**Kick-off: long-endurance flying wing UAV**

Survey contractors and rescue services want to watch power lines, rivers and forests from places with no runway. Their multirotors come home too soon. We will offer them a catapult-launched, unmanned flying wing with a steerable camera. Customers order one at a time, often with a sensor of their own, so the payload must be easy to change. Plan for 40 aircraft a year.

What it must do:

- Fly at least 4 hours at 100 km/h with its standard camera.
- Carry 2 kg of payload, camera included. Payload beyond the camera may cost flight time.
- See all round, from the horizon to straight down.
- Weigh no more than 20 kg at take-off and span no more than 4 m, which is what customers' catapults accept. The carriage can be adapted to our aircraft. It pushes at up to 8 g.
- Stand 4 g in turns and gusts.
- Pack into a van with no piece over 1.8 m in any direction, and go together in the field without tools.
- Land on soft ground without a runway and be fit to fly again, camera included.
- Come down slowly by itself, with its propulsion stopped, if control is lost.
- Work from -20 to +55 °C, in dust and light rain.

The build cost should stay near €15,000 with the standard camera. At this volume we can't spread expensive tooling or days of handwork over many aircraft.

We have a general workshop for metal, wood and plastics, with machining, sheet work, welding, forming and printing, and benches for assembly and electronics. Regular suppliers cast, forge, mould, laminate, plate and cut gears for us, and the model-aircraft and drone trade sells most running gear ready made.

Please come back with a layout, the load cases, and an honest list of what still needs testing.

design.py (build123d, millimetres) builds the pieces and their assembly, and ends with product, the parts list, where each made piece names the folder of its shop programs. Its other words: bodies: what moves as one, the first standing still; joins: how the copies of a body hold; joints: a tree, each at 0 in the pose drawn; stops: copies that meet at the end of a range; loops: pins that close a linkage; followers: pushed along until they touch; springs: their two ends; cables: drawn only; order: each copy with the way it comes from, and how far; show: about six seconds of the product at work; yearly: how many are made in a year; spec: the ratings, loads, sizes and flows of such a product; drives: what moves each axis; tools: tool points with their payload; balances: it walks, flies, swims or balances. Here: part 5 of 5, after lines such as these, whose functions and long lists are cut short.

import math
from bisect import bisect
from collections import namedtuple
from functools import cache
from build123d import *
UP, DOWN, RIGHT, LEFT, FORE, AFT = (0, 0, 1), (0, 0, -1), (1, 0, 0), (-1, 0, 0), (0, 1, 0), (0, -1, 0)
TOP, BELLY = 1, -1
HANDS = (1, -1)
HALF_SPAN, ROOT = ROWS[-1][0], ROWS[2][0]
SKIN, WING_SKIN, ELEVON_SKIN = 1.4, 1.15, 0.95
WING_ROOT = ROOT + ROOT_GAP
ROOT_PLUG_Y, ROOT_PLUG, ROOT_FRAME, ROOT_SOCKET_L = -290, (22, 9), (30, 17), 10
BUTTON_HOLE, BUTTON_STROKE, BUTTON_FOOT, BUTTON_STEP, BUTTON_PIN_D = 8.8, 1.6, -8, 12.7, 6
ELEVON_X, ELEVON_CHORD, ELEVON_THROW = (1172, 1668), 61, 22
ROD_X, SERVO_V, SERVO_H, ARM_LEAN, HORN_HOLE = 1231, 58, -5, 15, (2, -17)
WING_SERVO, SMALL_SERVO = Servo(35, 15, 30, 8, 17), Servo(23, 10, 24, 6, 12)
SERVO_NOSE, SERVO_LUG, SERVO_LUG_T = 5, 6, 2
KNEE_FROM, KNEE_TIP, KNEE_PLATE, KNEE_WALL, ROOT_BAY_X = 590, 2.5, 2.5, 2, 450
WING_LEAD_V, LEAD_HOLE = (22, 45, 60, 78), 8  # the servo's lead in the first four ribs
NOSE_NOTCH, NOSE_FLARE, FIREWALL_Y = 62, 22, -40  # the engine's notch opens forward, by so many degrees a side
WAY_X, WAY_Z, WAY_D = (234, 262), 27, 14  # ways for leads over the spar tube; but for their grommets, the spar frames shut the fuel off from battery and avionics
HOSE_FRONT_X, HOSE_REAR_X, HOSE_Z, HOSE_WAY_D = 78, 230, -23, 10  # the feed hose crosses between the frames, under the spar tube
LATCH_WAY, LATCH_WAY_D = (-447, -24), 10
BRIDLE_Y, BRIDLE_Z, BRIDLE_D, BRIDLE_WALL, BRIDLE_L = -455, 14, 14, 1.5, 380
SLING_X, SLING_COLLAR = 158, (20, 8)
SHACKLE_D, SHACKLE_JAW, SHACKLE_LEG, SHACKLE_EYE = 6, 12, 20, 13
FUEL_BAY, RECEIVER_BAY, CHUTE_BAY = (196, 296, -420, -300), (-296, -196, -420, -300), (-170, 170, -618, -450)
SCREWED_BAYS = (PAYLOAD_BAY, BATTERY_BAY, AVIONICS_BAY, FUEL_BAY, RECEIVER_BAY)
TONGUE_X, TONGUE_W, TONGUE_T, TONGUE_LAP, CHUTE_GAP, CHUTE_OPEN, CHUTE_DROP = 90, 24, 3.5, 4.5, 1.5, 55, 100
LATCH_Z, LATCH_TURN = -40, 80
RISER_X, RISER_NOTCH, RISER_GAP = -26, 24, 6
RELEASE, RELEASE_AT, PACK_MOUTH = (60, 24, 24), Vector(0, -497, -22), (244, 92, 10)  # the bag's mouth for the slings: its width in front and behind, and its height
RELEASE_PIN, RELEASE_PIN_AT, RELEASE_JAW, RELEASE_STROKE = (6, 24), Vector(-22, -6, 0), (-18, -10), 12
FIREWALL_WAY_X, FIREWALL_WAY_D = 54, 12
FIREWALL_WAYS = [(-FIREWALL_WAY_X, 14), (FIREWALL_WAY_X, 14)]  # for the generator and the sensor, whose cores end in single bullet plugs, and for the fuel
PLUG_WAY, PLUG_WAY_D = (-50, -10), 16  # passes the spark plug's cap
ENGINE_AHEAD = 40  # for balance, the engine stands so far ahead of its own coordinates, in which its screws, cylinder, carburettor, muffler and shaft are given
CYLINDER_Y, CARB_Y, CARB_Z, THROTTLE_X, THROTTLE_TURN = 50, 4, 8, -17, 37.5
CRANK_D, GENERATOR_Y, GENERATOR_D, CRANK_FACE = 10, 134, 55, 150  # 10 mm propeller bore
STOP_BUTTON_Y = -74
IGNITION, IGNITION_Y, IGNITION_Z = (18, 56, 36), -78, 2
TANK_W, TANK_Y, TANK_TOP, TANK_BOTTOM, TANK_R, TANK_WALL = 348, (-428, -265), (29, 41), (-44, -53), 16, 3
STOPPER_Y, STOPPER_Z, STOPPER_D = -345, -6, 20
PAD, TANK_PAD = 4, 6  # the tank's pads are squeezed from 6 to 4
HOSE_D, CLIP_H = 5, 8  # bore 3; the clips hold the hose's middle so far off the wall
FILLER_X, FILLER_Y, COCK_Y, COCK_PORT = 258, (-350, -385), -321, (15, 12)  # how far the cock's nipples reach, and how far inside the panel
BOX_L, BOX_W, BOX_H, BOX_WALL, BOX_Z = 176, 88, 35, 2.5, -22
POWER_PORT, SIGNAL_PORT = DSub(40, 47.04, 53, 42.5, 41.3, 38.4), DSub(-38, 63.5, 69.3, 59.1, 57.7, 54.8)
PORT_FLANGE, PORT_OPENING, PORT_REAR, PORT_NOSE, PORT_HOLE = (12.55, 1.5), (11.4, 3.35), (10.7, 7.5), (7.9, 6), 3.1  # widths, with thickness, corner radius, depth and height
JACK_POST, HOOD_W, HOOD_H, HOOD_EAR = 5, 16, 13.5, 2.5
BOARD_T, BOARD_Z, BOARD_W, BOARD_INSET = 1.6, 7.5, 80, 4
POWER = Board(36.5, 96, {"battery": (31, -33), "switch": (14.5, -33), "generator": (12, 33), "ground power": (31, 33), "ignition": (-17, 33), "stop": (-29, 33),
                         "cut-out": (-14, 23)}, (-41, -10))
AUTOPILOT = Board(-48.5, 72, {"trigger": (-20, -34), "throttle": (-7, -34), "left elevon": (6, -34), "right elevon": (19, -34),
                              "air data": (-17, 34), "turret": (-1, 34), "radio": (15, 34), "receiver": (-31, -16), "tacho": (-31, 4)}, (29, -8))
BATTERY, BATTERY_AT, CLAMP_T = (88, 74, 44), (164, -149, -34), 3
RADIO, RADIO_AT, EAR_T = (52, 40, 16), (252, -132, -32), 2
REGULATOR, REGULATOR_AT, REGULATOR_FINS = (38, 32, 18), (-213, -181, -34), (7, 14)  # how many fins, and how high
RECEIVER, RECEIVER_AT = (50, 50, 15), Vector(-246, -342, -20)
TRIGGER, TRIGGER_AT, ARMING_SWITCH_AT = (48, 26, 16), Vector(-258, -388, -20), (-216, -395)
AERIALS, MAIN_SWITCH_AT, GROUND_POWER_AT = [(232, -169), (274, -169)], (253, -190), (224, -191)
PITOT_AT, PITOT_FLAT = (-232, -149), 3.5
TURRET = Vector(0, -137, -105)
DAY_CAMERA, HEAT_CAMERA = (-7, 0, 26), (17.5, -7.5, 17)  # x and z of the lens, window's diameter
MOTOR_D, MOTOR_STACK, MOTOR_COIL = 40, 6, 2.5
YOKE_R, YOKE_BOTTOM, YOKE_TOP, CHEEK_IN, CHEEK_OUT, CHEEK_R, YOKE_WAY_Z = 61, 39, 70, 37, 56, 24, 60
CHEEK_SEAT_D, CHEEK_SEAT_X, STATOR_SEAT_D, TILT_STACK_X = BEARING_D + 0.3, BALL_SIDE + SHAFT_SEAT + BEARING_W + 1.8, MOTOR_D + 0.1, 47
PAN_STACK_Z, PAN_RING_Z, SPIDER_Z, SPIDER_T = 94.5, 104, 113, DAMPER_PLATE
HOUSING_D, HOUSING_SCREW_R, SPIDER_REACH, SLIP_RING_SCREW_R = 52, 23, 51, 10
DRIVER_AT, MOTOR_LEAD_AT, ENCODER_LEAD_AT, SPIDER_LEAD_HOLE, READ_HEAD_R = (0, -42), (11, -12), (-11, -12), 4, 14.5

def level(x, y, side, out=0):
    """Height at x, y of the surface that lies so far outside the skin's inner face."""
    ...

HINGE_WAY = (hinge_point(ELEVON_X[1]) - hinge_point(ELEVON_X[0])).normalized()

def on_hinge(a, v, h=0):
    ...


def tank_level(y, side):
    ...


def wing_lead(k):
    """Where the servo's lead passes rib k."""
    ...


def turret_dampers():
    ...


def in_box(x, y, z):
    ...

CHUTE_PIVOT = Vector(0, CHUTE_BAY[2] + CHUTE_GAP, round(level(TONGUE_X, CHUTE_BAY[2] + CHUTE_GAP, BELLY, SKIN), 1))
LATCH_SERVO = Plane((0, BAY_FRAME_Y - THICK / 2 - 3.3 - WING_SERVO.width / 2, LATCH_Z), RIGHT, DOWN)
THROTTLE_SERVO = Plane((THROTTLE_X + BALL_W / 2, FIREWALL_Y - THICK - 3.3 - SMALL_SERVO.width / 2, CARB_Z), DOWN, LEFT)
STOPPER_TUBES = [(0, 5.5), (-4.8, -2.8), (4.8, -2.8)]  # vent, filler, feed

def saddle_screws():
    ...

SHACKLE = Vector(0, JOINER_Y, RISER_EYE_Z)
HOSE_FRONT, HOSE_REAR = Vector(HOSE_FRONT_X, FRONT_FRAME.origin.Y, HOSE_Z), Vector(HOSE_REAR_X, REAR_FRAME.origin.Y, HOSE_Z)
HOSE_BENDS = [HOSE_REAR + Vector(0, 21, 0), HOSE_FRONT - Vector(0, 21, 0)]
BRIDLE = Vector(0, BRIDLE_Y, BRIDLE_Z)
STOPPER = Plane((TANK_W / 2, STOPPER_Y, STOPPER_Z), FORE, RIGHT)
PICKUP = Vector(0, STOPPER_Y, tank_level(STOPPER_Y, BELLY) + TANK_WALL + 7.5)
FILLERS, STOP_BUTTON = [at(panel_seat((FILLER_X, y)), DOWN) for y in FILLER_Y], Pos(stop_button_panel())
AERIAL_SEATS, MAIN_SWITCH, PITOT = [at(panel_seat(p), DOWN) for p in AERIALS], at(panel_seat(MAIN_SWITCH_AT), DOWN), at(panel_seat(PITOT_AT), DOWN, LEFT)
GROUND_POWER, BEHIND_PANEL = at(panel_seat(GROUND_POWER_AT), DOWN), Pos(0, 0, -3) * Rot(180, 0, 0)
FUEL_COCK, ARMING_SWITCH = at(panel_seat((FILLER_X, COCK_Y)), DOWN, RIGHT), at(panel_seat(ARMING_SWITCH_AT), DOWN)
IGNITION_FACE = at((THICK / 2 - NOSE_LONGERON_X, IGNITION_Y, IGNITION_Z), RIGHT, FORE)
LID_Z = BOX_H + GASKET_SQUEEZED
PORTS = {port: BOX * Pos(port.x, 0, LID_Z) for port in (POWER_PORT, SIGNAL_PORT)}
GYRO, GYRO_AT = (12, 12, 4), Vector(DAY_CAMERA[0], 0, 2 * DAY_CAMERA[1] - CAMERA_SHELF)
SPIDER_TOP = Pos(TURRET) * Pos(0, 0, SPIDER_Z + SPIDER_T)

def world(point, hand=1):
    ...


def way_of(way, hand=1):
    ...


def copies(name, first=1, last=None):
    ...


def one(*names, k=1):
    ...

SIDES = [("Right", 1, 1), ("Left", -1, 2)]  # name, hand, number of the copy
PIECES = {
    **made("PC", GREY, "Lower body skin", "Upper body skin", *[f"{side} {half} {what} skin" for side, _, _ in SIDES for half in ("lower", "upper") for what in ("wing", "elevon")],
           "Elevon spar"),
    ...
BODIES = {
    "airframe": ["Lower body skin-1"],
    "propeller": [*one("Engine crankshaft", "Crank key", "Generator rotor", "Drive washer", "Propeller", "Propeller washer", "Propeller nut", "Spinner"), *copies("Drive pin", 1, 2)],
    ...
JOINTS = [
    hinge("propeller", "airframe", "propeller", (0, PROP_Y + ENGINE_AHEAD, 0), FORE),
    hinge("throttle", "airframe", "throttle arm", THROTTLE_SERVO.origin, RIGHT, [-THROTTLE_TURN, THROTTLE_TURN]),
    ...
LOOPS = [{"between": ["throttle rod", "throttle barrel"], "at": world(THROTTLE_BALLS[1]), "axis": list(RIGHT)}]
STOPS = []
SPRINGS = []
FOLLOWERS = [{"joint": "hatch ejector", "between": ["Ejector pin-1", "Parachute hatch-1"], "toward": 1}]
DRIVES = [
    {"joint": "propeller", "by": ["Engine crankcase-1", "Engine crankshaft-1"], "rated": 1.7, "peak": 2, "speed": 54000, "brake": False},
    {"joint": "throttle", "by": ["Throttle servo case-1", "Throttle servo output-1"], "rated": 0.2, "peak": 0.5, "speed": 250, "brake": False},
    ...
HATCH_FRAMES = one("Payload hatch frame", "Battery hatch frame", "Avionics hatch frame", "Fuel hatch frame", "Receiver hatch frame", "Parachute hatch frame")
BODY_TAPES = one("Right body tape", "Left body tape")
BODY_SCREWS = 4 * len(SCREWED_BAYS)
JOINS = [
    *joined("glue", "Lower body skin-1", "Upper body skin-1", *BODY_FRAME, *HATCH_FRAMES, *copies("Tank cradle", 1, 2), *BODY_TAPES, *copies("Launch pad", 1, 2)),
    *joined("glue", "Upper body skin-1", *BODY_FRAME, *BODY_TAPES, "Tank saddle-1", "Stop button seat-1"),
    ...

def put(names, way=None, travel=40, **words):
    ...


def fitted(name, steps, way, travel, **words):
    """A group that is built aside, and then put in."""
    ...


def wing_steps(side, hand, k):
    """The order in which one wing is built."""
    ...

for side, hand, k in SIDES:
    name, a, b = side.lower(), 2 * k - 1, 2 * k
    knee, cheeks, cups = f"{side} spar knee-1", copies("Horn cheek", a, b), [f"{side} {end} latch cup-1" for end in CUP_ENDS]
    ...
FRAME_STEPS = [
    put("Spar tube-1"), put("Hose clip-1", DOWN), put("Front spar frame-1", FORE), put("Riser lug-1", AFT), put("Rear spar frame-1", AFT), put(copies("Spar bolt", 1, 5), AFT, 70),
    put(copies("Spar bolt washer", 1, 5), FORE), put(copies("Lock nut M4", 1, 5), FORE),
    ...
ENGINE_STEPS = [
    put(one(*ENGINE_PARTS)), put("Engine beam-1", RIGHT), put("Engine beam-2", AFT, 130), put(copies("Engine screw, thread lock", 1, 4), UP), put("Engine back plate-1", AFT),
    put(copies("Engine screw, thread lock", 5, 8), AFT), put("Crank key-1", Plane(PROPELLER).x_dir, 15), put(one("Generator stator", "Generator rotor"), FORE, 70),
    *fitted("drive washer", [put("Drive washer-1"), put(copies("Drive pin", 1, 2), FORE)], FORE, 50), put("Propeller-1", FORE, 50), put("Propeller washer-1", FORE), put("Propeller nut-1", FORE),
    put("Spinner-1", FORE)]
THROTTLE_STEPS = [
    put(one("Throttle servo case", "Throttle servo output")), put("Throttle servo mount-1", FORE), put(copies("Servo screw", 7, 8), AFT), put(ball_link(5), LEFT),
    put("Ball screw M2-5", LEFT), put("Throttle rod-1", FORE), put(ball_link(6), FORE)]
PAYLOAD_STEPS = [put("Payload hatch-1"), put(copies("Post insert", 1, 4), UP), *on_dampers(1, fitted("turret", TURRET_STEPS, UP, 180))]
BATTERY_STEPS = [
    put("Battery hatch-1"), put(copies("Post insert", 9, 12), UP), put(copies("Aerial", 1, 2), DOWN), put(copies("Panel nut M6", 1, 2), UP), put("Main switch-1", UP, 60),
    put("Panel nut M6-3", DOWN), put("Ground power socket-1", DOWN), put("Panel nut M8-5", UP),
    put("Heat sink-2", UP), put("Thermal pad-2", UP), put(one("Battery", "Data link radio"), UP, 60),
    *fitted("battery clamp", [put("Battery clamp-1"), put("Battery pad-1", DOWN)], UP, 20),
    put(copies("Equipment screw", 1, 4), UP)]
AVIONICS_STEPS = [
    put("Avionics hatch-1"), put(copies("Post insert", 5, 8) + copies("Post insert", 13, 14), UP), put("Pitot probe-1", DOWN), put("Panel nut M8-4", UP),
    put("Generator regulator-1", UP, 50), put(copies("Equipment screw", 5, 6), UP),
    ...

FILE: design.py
ORDER = [  # the body first
    put("Lower body skin-1"),
    *[step for k in range(len(SCREWED_BAYS)) for step in fitted(f"hatch frame {k + 1}", [put(HATCH_FRAMES[k]), put(copies("Hatch insert", 4 * k + 1, 4 * k + 4), DOWN)], UP, 80)],
    put([HATCH_FRAMES[-1], *copies("Tank cradle", 1, 2)], UP, 80), put(BODY_TAPES, path=[[0, -4, 1], [0, 0, 60]]),
    *fitted("tail block", [put("Tail block-1"), put("Tail insert-1", AFT)], UP, 40), *fitted("body frame", FRAME_STEPS, UP, 140),
    *fitted("engine", ENGINE_STEPS, FORE, 60), put(copies("Isolator nut", 5, 8), FORE, 12),
    put(copies("Limiter sleeve", 1, 2), AFT), put(copies("Limiter washer", 1, 2), AFT), put(copies("Limiter screw", 1, 2), AFT, 50),
    {"group": "throttle servo", "steps": THROTTLE_STEPS}, put("@throttle servo", path=[[0, -70 - ENGINE_AHEAD, 0], [0, 0, 90]]), put("Ball screw M2-6", LEFT, 15),
    {"group": "ignition", "steps": [put("Ignition module-1"), put("Ignition pad-1", LEFT)]}, put("@ignition", path=[[3, 0, 0], [0, 0, 90]]),
    *fitted("parachute", [put("Parachute hatch-1"), *fitted("bag", [put("Parachute pack-1"), put(one("Canopy release body", "Canopy release pin"), FORE, 60)], UP, 80)],
            DOWN, CHUTE_DROP, turn={"at": world(CHUTE_PIVOT), "axis": list(LEFT), "angle": CHUTE_OPEN}),
    {"group": "latch servo", "steps": [put("Latch servo mount-1"), put(one("Ejector body", "Ejector pin"), DOWN), put(one("Servo case", "Servo output", k=3), DOWN, 50), put(copies("Servo screw", 5, 6), AFT)]},
    put("@latch servo", path=[[16, 0, 0], [0, 0, 100]]),
    *fitted("bridle", [put("Bridle tube-1"), put("Sling collar-1", RIGHT, 60), put("Sling collar-2", LEFT, 60)], UP, 50), put(copies("Tank pad", 1, 8), UP, 130),
    {"group": "tank", "steps": [put("Fuel tank-1"), put("Fuel pickup-1", path=[[0, 0, STOPPER_Z - PICKUP.Z], [TANK_W / 2 + 10, 0, 0]])]}, put("@tank", UP, 130),
    put("Tank stopper-1", path=[[40, 0, 0], [0, 0, 70]]),
    *fitted("saddle", [put("Tank saddle-1"), put("Saddle insert-1", saddle_screws()[0].z_dir), put("Saddle insert-2", saddle_screws()[1].z_dir), put(copies("Tank pad", 9, 10), DOWN)], UP, 40),
    *fitted("top", [put("Upper body skin-1"), *fitted("stop button", [put("Stop button seat-1"), put("Engine stop button-1", UP), put("Panel nut M8-3", DOWN)], DOWN, 70)], UP, 90),
    put("Saddle screw-1", saddle_screws()[0].z_dir), put("Saddle screw-2", saddle_screws()[1].z_dir), put("Tail fitting-1", AFT), put("Tail screw-1", AFT),
    put(copies("Launch pad", 1, 2), DOWN), put("Shackle bow-1", DOWN), put("Shackle pin-1", RIGHT), *fitted("payload", PAYLOAD_STEPS, DOWN, 120),
    *[step for side, hand, k in SIDES for step in (
        *fitted(f"{side} joiner", [put(f"Joiner-{k}"), put(f"Joiner nose-{2 * k - 1}", (-hand, 0, 0)), put(f"Joiner nose-{2 * k}", (hand, 0, 0))], (hand, 0, 0), 300),
        put(f"Fin-{k}", (hand, 0, 0)))]]
for (side, hand, k), name in zip(SIDES, ("body", "body and right wing")):  # then each wing, whose two buttons are held down while the studs slide in
    pressed = {button: [0, 0, 0.1 - BUTTON_STROKE] for button in copies("Latch button", 2 * k - 1, 2 * k)}
    ORDER = [*wing_steps(side, hand, k), *fitted(name, ORDER, (-hand, 0, 0), 280, aside=pressed)]
ORDER += [  # the studs' epoxy sets with both wings on; their nuts follow through the side bays, and then the hatches
    *[put(copies(name, 2 * k - 1, 2 * k), path=[[-30 * hand, 0, 0], [0, 0, -90]]) for _, hand, k in SIDES for name in ("Stud washer", "Stud nut")],
    *fitted("battery module", BATTERY_STEPS, DOWN, 100), *fitted("avionics module", AVIONICS_STEPS, DOWN, 110),
    *fitted("filler", [put("Fuel hatch-1"), put(one("Filler valve", "Tank vent"), DOWN), put([*copies("Panel nut M8", 1, 2), "Fuel cock-1"], UP), put("Panel nut M8-6", DOWN), put("Cock lever-1", DOWN)], DOWN, 60),
    *fitted("receiver", [put("Receiver hatch-1"), put(one("Satellite receiver", "Parachute trigger", "Arming switch"), UP), put("Panel nut M6-5", DOWN)], DOWN, 60),
    put(copies("Hatch screw", 1, BODY_SCREWS), DOWN)]


def lead(d, corners, finish="black rubber", body="airframe", hand=1, end=None):
    """A cable along straight runs, with a bend of over three diameters at each corner."""
    points = [Vector(p) for p in corners]
    stops = [(points[0], points[1] - points[0])]
    for k in range(1, len(points) - 1):
        before, after = points[k] - points[k - 1], points[k + 1] - points[k]
        reach = min(max(3.6 * d * math.tan(math.radians(before.get_angle(after)) / 2), 2 * d), before.length * (0.9 if k == 1 else 0.48), after.length * (0.9 if k == len(points) - 2 else 0.48))
        stops += [(points[k] - before.normalized() * reach, before), (points[k] + after.normalized() * reach, after)]
    stops.append((points[-1], points[-1] - points[-2]))
    bodies = [body] * (len(stops) - 1) + [end or body]
    return {"d": d, "finish": finish, "through": [[on, world(p, hand), way_of(way, hand)] for on, (p, way) in zip(bodies, stops)]}


def inner_lead(board, name, port):
    """Up from a plug on a board, and along under the lid to the socket in it."""
    x, y = board.plugs[name]
    x, z, way = board.x + x, LID_Z - 6 + 3 * (list(board.plugs).index(name) % 2), math.copysign(1, board.x + x - port.x)
    if abs(x - port.x) < 12:
        return lead(2, [in_box(x, y, BOARD_Z + BOARD_T), in_box(x, y, LID_Z - 21), in_box(port.x + way * 2, y / 2, LID_Z - 13), in_box(port.x + way * 2, y / 2, LID_Z - PORT_REAR[1])])
    return lead(2, [in_box(x, y, BOARD_Z + BOARD_T), in_box(x, y, z), in_box(port.x + way * PORT_REAR[0] / 2, y / 2, z)])


def from_hood(port, hand, y, z=27):
    """Out of the right or the left side of a plug's hood."""
    x = PORTS[port].position.X + hand * HOOD_W / 2
    return [(x, y, z), (x + hand * 18, y, z)]


def over_hood(y):
    """From the signal plug over the power plug."""
    return [*from_hood(SIGNAL_PORT, 1, y, 29), (-184, y, 39), (-140, y, 39)]


def to_root(hand, aside=0):
    x = hand * (WAY_X[1] - aside)
    return [(x, ROOT_PLUG_Y, WAY_Z), (x, ROOT_PLUG_Y, 0), (hand * (ROOT - ROOT_SOCKET_L), ROOT_PLUG_Y, 0)]


def to_trigger(aside, y):
    """Through the inner left way, and round the receiver to the trigger's side."""
    x = aside - WAY_X[0]
    return [(x, -206 - aside, WAY_Z), (x, -285, WAY_Z), (aside - 207, -340, 12), (aside - 207, y, -10), (TRIGGER_AT.X + TRIGGER[0] / 2, y, -10)]


def from_trigger(aside):
    """Out of the trigger's back, and through the aft longeron."""
    start, y = TRIGGER_AT + Vector(18 + aside, -TRIGGER[1] / 2, 12), LATCH_WAY[0] + aside
    return [start, (start.X, y, start.Z), (-205, y, LATCH_WAY[1])]


def on_engine(x, y, z):
    return Vector(x, y + ENGINE_AHEAD, z)


def stopper_tube(k, z):
    return STOPPER.from_local_coords((*STOPPER_TUBES[k], z))


def turret_lead(body, *corners):
    return lead(2, [TURRET + Vector(p) for p in corners], body=body)


HOSE = "#b9b040 plastic"
WAY_LEFT, WAY_RIGHT, WAY_PLUG = [Vector(x, FIREWALL_Y, z) for x, z in (*FIREWALL_WAYS, PLUG_WAY)]
IGNITION_X = IGNITION_FACE.position.X + PAD + IGNITION[0]
DRIVER = (SPIDER_TOP * Pos(*DRIVER_AT, 4.5)).position
YOKE_WAY_X, OVER_SPIDER = TILT_STACK_X + 3.5, SPIDER_Z + SPIDER_T
WING_LEAD = [(WING_ROOT + 14, ROOT_PLUG_Y, 0), (ROOT_BAY_X + 20, ROOT_PLUG_Y, 0), wing_lead(0) + Vector(-30, 0, 0), wing_lead(0) + Vector(15, 0, 0),
             *[wing_lead(k) + Vector(1, HINGE_WAY.Y, 0) * 12 for k in range(1, len(WING_LEAD_V))], on_hinge(35.5, WING_LEAD_V[-1], SERVO_H + 2), on_hinge(35.5, SERVO_V + WING_SERVO.axis, SERVO_H + 2)]
# The parachute hangs from two slings round the bridle tube and from a riser that is shackled to the lug and taped along the belly, so that the aircraft comes down level on its back.
# All three end on the release, which lets the canopy go after touchdown
RISER_Y = CHUTE_BAY[3] - RISER_GAP + 1.1
RISER = [SHACKLE + Vector(0, -SHACKLE_LEG - SHACKLE_JAW / 2 - SHACKLE_D, 0),
         *[(x, y, level(x, y, BELLY, SKIN + 1.4)) for x, y in ((-8, -320), (-14, -365), (-20, -410), (RISER_X, RISER_Y))],
         (RISER_X, RISER_Y, -24), (RISER_X, RELEASE_AT.Y + RELEASE[1] / 2, -24)]
SLING = [(SLING_X, BRIDLE_Y, BRIDLE_Z - BRIDLE_D / 2), (SLING_X, BRIDLE_Y, RELEASE_AT.Z), (112, BRIDLE_Y, RELEASE_AT.Z), RELEASE_AT + Vector(44, -3, 0), RELEASE_AT + Vector(RELEASE[0] / 2, -3, 0)]
ABREAST = 1.7  # two leads that share a way lie so far off its middle
COCK_IN, COCK_OUT = [FUEL_COCK.position + Vector(way) * COCK_PORT[0] + Vector(0, 0, COCK_PORT[1]) for way in (LEFT, FORE)]
REGULATOR_IN, REGULATOR_OUT = Vector(REGULATOR_AT) + Vector(REGULATOR[0] / 2, -12.5, -7), Vector(REGULATOR_AT) + Vector(10, REGULATOR[1] / 2, -4)

# Supply: generator, three-phase 18 to 32 V, 100 W -> regulator, 28 V -> 5 A fuse -> diodes -> bus; ground power 24 V -> 3 A fuse -> diode -> bus;
#   battery 14.4 V 9 Ah -> 10 A fuse -> main switch -> diodes -> bus. The bus's surge diode has a fuse of its own
# Rails, each from a converter of its own on the power board, so that a short on one leaves the others standing:
#   charger 16.5 V, 1 A at most, from the bus to the battery, and only while its thermistor reads 0 to 40 C
#   12 V 5 A: data link radio 1.3 A and gimbal driver 1.5 A, each behind a 2 A fuse; the driver drives both gimbal motors, reads encoders and gyro, and feeds the cameras through the slip ring
#   left 6 V 5 A: left elevon servo, 3 A at stall, behind a 4 A fuse; throttle servo, 0.7 A, behind a 1 A fuse
#   right 6 V 5 A: right elevon servo, 3 A at stall, behind a 4 A fuse
#   5 V 1 A: the autopilot's 3.3 V regulator and the ignition relay; satellite receiver, pitot probe and parachute trigger, each behind a 0.25 A fuse
#   ignition 6.5 V 1 A: through a fuse, the stop button, the trigger's cut-out contact and a normally open relay that the autopilot holds in; any one stops the engine.
#     The ignition limits the engine to 9000 rpm, and its tacho output goes to the autopilot
# The latch servo, 3 A at stall, and the canopy release, 1 A, run from the trigger's own cell. The cut-out contact is closed only while the arming switch is on and the trigger hasn't fired.
#   It fires on command, when the autopilot falls silent, or in a fall: it opens the contact and tells the autopilot, turns the latch a second later, and draws the release's pin after touchdown
CABLES = [
    lead(2, [in_box(board.x + board.link[0], board.link[1], z) for board, z in ((POWER, BOARD_Z + BOARD_T), (POWER, BOX_H - 1), (AUTOPILOT, BOX_H - 1), (AUTOPILOT, BOARD_Z + BOARD_T))]),
    *[inner_lead(board, name, port) for board, port in ((POWER, POWER_PORT), (AUTOPILOT, SIGNAL_PORT)) for name in board.plugs],
    lead(4, [*from_hood(POWER_PORT, 1, -154), (-106, -182, 31), (140, -182, 31), (140, -182, BATTERY_AT[2] + BATTERY[2])], "red rubber"),
    lead(3, [*from_hood(POWER_PORT, 1, -160), (-108, -188, 27), (200, -188, 27), (*GROUND_POWER_AT, 20), GROUND_POWER.position + Vector(0, 0, 12)], "red rubber"),
    lead(4, [*from_hood(POWER_PORT, 1, -166), (-110, -196, 25), (200, -196, 25), (*MAIN_SWITCH_AT, 25), (*MAIN_SWITCH_AT, MAIN_SWITCH.position.Z + 14)], "red rubber"),
    lead(3, [from_hood(POWER_PORT, -1, -133, 24)[0], (REGULATOR_OUT.X, -133, 24), (REGULATOR_OUT.X, -99, 24), (REGULATOR_OUT.X, -99, -31), REGULATOR_OUT], "red rubber"),
    lead(4, [REGULATOR_IN, (-104, REGULATOR_IN.Y, REGULATOR_IN.Z), (-104, REGULATOR_IN.Y, 15), (-104, -124, 15), (-FIREWALL_WAY_X, -124, 24), (-FIREWALL_WAY_X, -76, 24),
             WAY_LEFT + Vector(-1.5, -16, 0), WAY_LEFT + Vector(-1.5, 35 + ENGINE_AHEAD, 0), on_engine(-36, 50, 14), on_engine(-36, 88, 10), on_engine(-19, 112, 9), on_engine(-18, GENERATOR_Y + 1, 9)]),
    lead(3, [*from_hood(POWER_PORT, 1, -137, 30), (-110, -131, 30), (-74, -131, 30), (-74, -95, 32), (-74, -95, IGNITION_Z + IGNITION[2] / 2)]),
    lead(3, [*from_hood(POWER_PORT, 1, -141, 33), (-60, -139, 34), (-22, -110, 22), (-22, STOP_BUTTON_Y, 14), (0, STOP_BUTTON_Y, 12), STOP_BUTTON.position + Vector(0, 0, -15)]),
    lead(2.5, [*from_hood(SIGNAL_PORT, 1, -125, 30), (-185, -118, 32), (-68, -118, 34), (-68, -84, 32), (-68, -84, IGNITION_Z + IGNITION[2] / 2)]),
    lead(2.5, [(IGNITION_X, -66, 14), (-52, -66, 14), WAY_LEFT + Vector(2.5, -8, 0), WAY_LEFT + Vector(2.5, 35 + ENGINE_AHEAD, 0), on_engine(-40, 28, 18), on_engine(-16, 34, 27), on_engine(-13, 100, 19), on_engine(-10, 116, 15)]),
    lead(4, [(IGNITION_X, -76, PLUG_WAY[1]), WAY_PLUG + Vector(0, -26, 0), WAY_PLUG + Vector(0, 12, 0), on_engine(-54, 5, -14), on_engine(-54, 8, -48), on_engine(-40, 10, -80), on_engine(-30, 15, -113), on_engine(-6, CYLINDER_Y - 17, -113)]),
    lead(3, [from_hood(SIGNAL_PORT, -1, -173)[0], (ABREAST - WAY_X[1], -173, WAY_Z), *to_root(-1, ABREAST)]),
    lead(3, [*from_hood(SIGNAL_PORT, 1, -173, 29), (-190, -202, 33), (100, -202, 33), (WAY_X[1], -202, WAY_Z), *to_root(1)]),
    *[lead(3, WING_LEAD, "orange rubber", hand=hand) for hand in HANDS],
    lead(3, [*from_hood(SIGNAL_PORT, 1, -168, 23.5), (-212, -188, 23.5), *to_trigger(-ABREAST, TRIGGER_AT.Y + 8)]),
    lead(3, [*from_hood(POWER_PORT, -1, -166, 24), (-206, -190, 23.5), *to_trigger(ABREAST, TRIGGER_AT.Y + 3)], "red rubber"),
    lead(2, [ARMING_SWITCH.position + Vector(0, 0, 14), (*ARMING_SWITCH_AT, -10), (TRIGGER_AT.X + TRIGGER[0] / 2, ARMING_SWITCH_AT[1], -10)]),
    lead(3, [*from_trigger(ABREAST), (-70, LATCH_WAY[0] + ABREAST, LATCH_WAY[1]), (-40, LATCH_SERVO.origin.Y, -8), (-WING_SERVO.axis, LATCH_SERVO.origin.Y, -8)]),
    lead(2.5, [*from_trigger(-ABREAST), (-110, LATCH_WAY[0] - ABREAST, LATCH_WAY[1]), RELEASE_AT + Vector(-43, 4, 0), RELEASE_AT + Vector(-RELEASE[0] / 2, 4, 0)], end="parachute hatch"),
    lead(3, [*over_hood(-152), (-105, -156, 25), (30, -156, 25), (32, -100, 24), (32, THROTTLE_SERVO.origin.Y - 6, CARB_Z),
             THROTTLE_SERVO.from_local_coords((0, 3, -SERVO_NOSE - SMALL_SERVO.height))]),
    lead(3, [from_hood(SIGNAL_PORT, -1, -164)[0], (-WAY_X[1] - ABREAST, -164, WAY_Z), (-WAY_X[1] - ABREAST, -272, WAY_Z), (-286, -300, 18), RECEIVER_AT + Vector(-42, 0, 8),
             RECEIVER_AT + Vector(-RECEIVER[0] / 2, 0, 8)]),
    lead(3, [*from_hood(SIGNAL_PORT, -1, -145), (-295, -145, 27), (-295, -145, -27), (-250, PITOT_AT[1], -26), PITOT.position + Vector(0, 0, 12)]),
    lead(4, [*over_hood(-160), (-110, -172, 34), (-60, -172, 27), (-42, DRIVER.Y, DRIVER.Z), DRIVER + Vector(-20, 0, 0)]),
    lead(4, [*over_hood(-147), (-110, -147, 33), (200, -147, 33), (RADIO_AT[0], RADIO_AT[1], 30), Vector(RADIO_AT) + Vector(0, 0, RADIO[2])]),
    *[lead(2.5, [(x, RADIO_AT[1] - 12, RADIO_AT[2] + RADIO[2]), (x, RADIO_AT[1] - 12, 4), (x, y, 4), seat.position + Vector(0, 0, 11)]) for (x, y), seat in zip(AERIALS, AERIAL_SEATS)],
    turret_lead("airframe", (0, DRIVER_AT[1] + 4, OVER_SPIDER + 9), (0, DRIVER_AT[1] + 4, OVER_SPIDER + 17), (0, 0, OVER_SPIDER + 17), (0, 0, OVER_SPIDER + 2)),
    *[turret_lead("airframe", (x, DRIVER_AT[1] + 12, OVER_SPIDER + 7), (x, y, OVER_SPIDER + 7), (x, y, z))
      for (x, y), z in ((MOTOR_LEAD_AT, PAN_STACK_Z + MOTOR_STACK + MOTOR_COIL), (ENCODER_LEAD_AT, SPIDER_Z))],
    turret_lead("turret yoke", (2, 0, OVER_SPIDER - 21), (2, 0, YOKE_WAY_Z), (YOKE_WAY_X, 0, YOKE_WAY_Z), (YOKE_WAY_X, 0, MOTOR_D / 2)),
    turret_lead("turret yoke", (-2, 2, OVER_SPIDER - 21), (-2, 2, YOKE_WAY_Z), (-YOKE_WAY_X, 2, YOKE_WAY_Z), (-YOKE_WAY_X, 2, 18), (-46, 15.5, 9), (-46, 15, -6), (-46, 4, -14.5)),
    turret_lead("turret yoke", (-2, -2, OVER_SPIDER - 21), (-2, -2, YOKE_WAY_Z), (-YOKE_WAY_X, -2, YOKE_WAY_Z), (-YOKE_WAY_X, -2, 27), (-57.5, 0, 13), (-57.5, 0, 0), (DAY_CAMERA[0] - 14, 0, 0)),
    turret_lead("camera ball", (0, -22, HEAT_CAMERA[1]), (0, -34, HEAT_CAMERA[1]), (HEAT_CAMERA[0], -34, HEAT_CAMERA[1]), (HEAT_CAMERA[0], -14, HEAT_CAMERA[1])),
    turret_lead("camera ball", GYRO_AT + Vector(0, -GYRO[1] / 2, 2), GYRO_AT + Vector(0, -32, 2), GYRO_AT + Vector(0, -32, -13), GYRO_AT + Vector(0, -22, -13)),
    lead(HOSE_D, [stopper_tube(2, 15), stopper_tube(2, 28), COCK_IN - Vector(13, 0, 0), COCK_IN], HOSE),
    lead(HOSE_D, [COCK_OUT, COCK_OUT + Vector(0, 10, 0), HOSE_REAR + Vector(0, -15, 0), *HOSE_BENDS, (HOSE_FRONT_X, -150, HOSE_Z),
                  (HOSE_FRONT_X, -112, WAY_RIGHT.Z), (HOSE_FRONT_X, -81, WAY_RIGHT.Z), WAY_RIGHT + Vector(0, -19, 0), WAY_RIGHT + Vector(0, 14, 0), on_engine(62, CARB_Y + 12, 8), on_engine(19, CARB_Y + 8, 4)], HOSE),
    lead(HOSE_D, [stopper_tube(1, 15), stopper_tube(1, 30), (222, FILLER_Y[0], 4), (FILLER_X, FILLER_Y[0], 4), FILLERS[0].position + Vector(0, 0, 17)], HOSE),
    lead(HOSE_D, [stopper_tube(0, 15), stopper_tube(0, 27), (226, -370, 18), (FILLER_X, FILLER_Y[1], 16), FILLERS[1].position + Vector(0, 0, 17)], HOSE),
    lead(HOSE_D, [stopper_tube(2, -18), stopper_tube(2, -60), PICKUP + Vector(60, 0, 0), PICKUP + Vector(27, 0, 0)], HOSE),
    lead(HOSE_D, [stopper_tube(0, -18), stopper_tube(0, -45), (90, STOPPER_Y + 50, tank_level(STOPPER_Y + 50, TOP) - 8)], HOSE),
    *[lead(4, SLING, "yellow fabric", hand=hand, end="parachute hatch") for hand in HANDS],
    lead(2, RISER, "yellow fabric", end="parachute hatch"),
]

product = {
    "name": "Long-endurance flying wing UAV",
    "yearly": 40,
    "pieces": PIECES,
    "bodies": BODIES,
    "joins": JOINS,
    "joints": JOINTS,
    "loops": LOOPS,
    "stops": STOPS,
    "springs": SPRINGS,
    "followers": FOLLOWERS,
    "drives": DRIVES,
    # An estimate of the whole payload; the turret that is drawn is a part of it, and what is carried beyond that comes off the petrol
    "tools": [{"on": "Payload hatch-1", "at": world(turret_dampers()[0] - Vector(SPIDER_REACH, SPIDER_REACH, 0)), "payload_kg": 2}],
    "cables": CABLES,
    "order": ORDER,
    "balances": True,  # it has no undercarriage: a catapult launches it, and it lands by parachute
    "show": [
        {"move": {"propeller": 720, "throttle": -THROTTLE_TURN, "left elevon": -ELEVON_THROW, "right elevon": -ELEVON_THROW}, "seconds": 1.2, "steady": True},
        {"move": {"propeller": 1800, "left elevon": ELEVON_THROW, "camera pan": 90, "camera tilt": -45}, "seconds": 1.3, "steady": True},
        {"move": {"propeller": 2880, "left elevon": -ELEVON_THROW, "right elevon": ELEVON_THROW, "camera pan": -120, "camera tilt": -90}, "seconds": 1.5, "steady": True},
        {"move": {"propeller": 3240, "throttle": THROTTLE_TURN, "left elevon": 0, "right elevon": 0, "camera pan": 0, "camera tilt": 0}, "seconds": 1},
        {"move": {"parachute latch": LATCH_TURN}, "seconds": 0.4},
        {"move": {"parachute hatch.turn": CHUTE_OPEN}, "seconds": 0.5},
        {"move": {"parachute hatch.slide": CHUTE_DROP}, "seconds": 0.4},
        {"move": {"canopy release": RELEASE_STROKE}, "seconds": 1},
    ],
    "spec": {"size": [2 * HALF_SPAN, None, None], "grams": 15300, "volts": 14.4, "watts": 60, "celsius": [-20, 55], "rpm": 8200, "use": "aircraft, outdoor",
             "hot": {"Muffler-1": 350, "Engine cylinder-1": 180, **dict.fromkeys(one("Engine crankcase", "Engine rear cover", "Engine crankshaft"), 90),
                     **dict.fromkeys(one("Carburettor", "Throttle barrel"), 50)},
             # A landing on the back at 50 g, the parachute's opening shock on each leg, thrust with its margin, a launch at 8 g, and the air's load on each elevon
             "loads": [*[{"on": copy, "newtons": newtons, "way": list(UP)} for copy, newtons in (("Turret spider-1", 500), ("Avionics box-1", 220), ("Battery clamp-1", 300))],
                       {"on": "Riser lug-1", "newtons": 1050, "way": way_of((0, -1, -1)), "at": world(SHACKLE)},
                       *[{"on": "Bridle tube-1", "newtons": 650, "way": way_of((0, -1, -1)), "at": world(BRIDLE + Vector(SLING_X, 0, 0), hand)} for hand in HANDS],
                       {"on": "Propeller-1", "newtons": 60, "way": list(FORE)}, *[{"on": lug, "newtons": 700, "way": list(FORE)} for lug in copies("Catapult lug", 1, 2)],
                       *[{"joint": f"{side.lower()} elevon", "newton_metres": 0.5} for side, _, _ in SIDES]]},
}
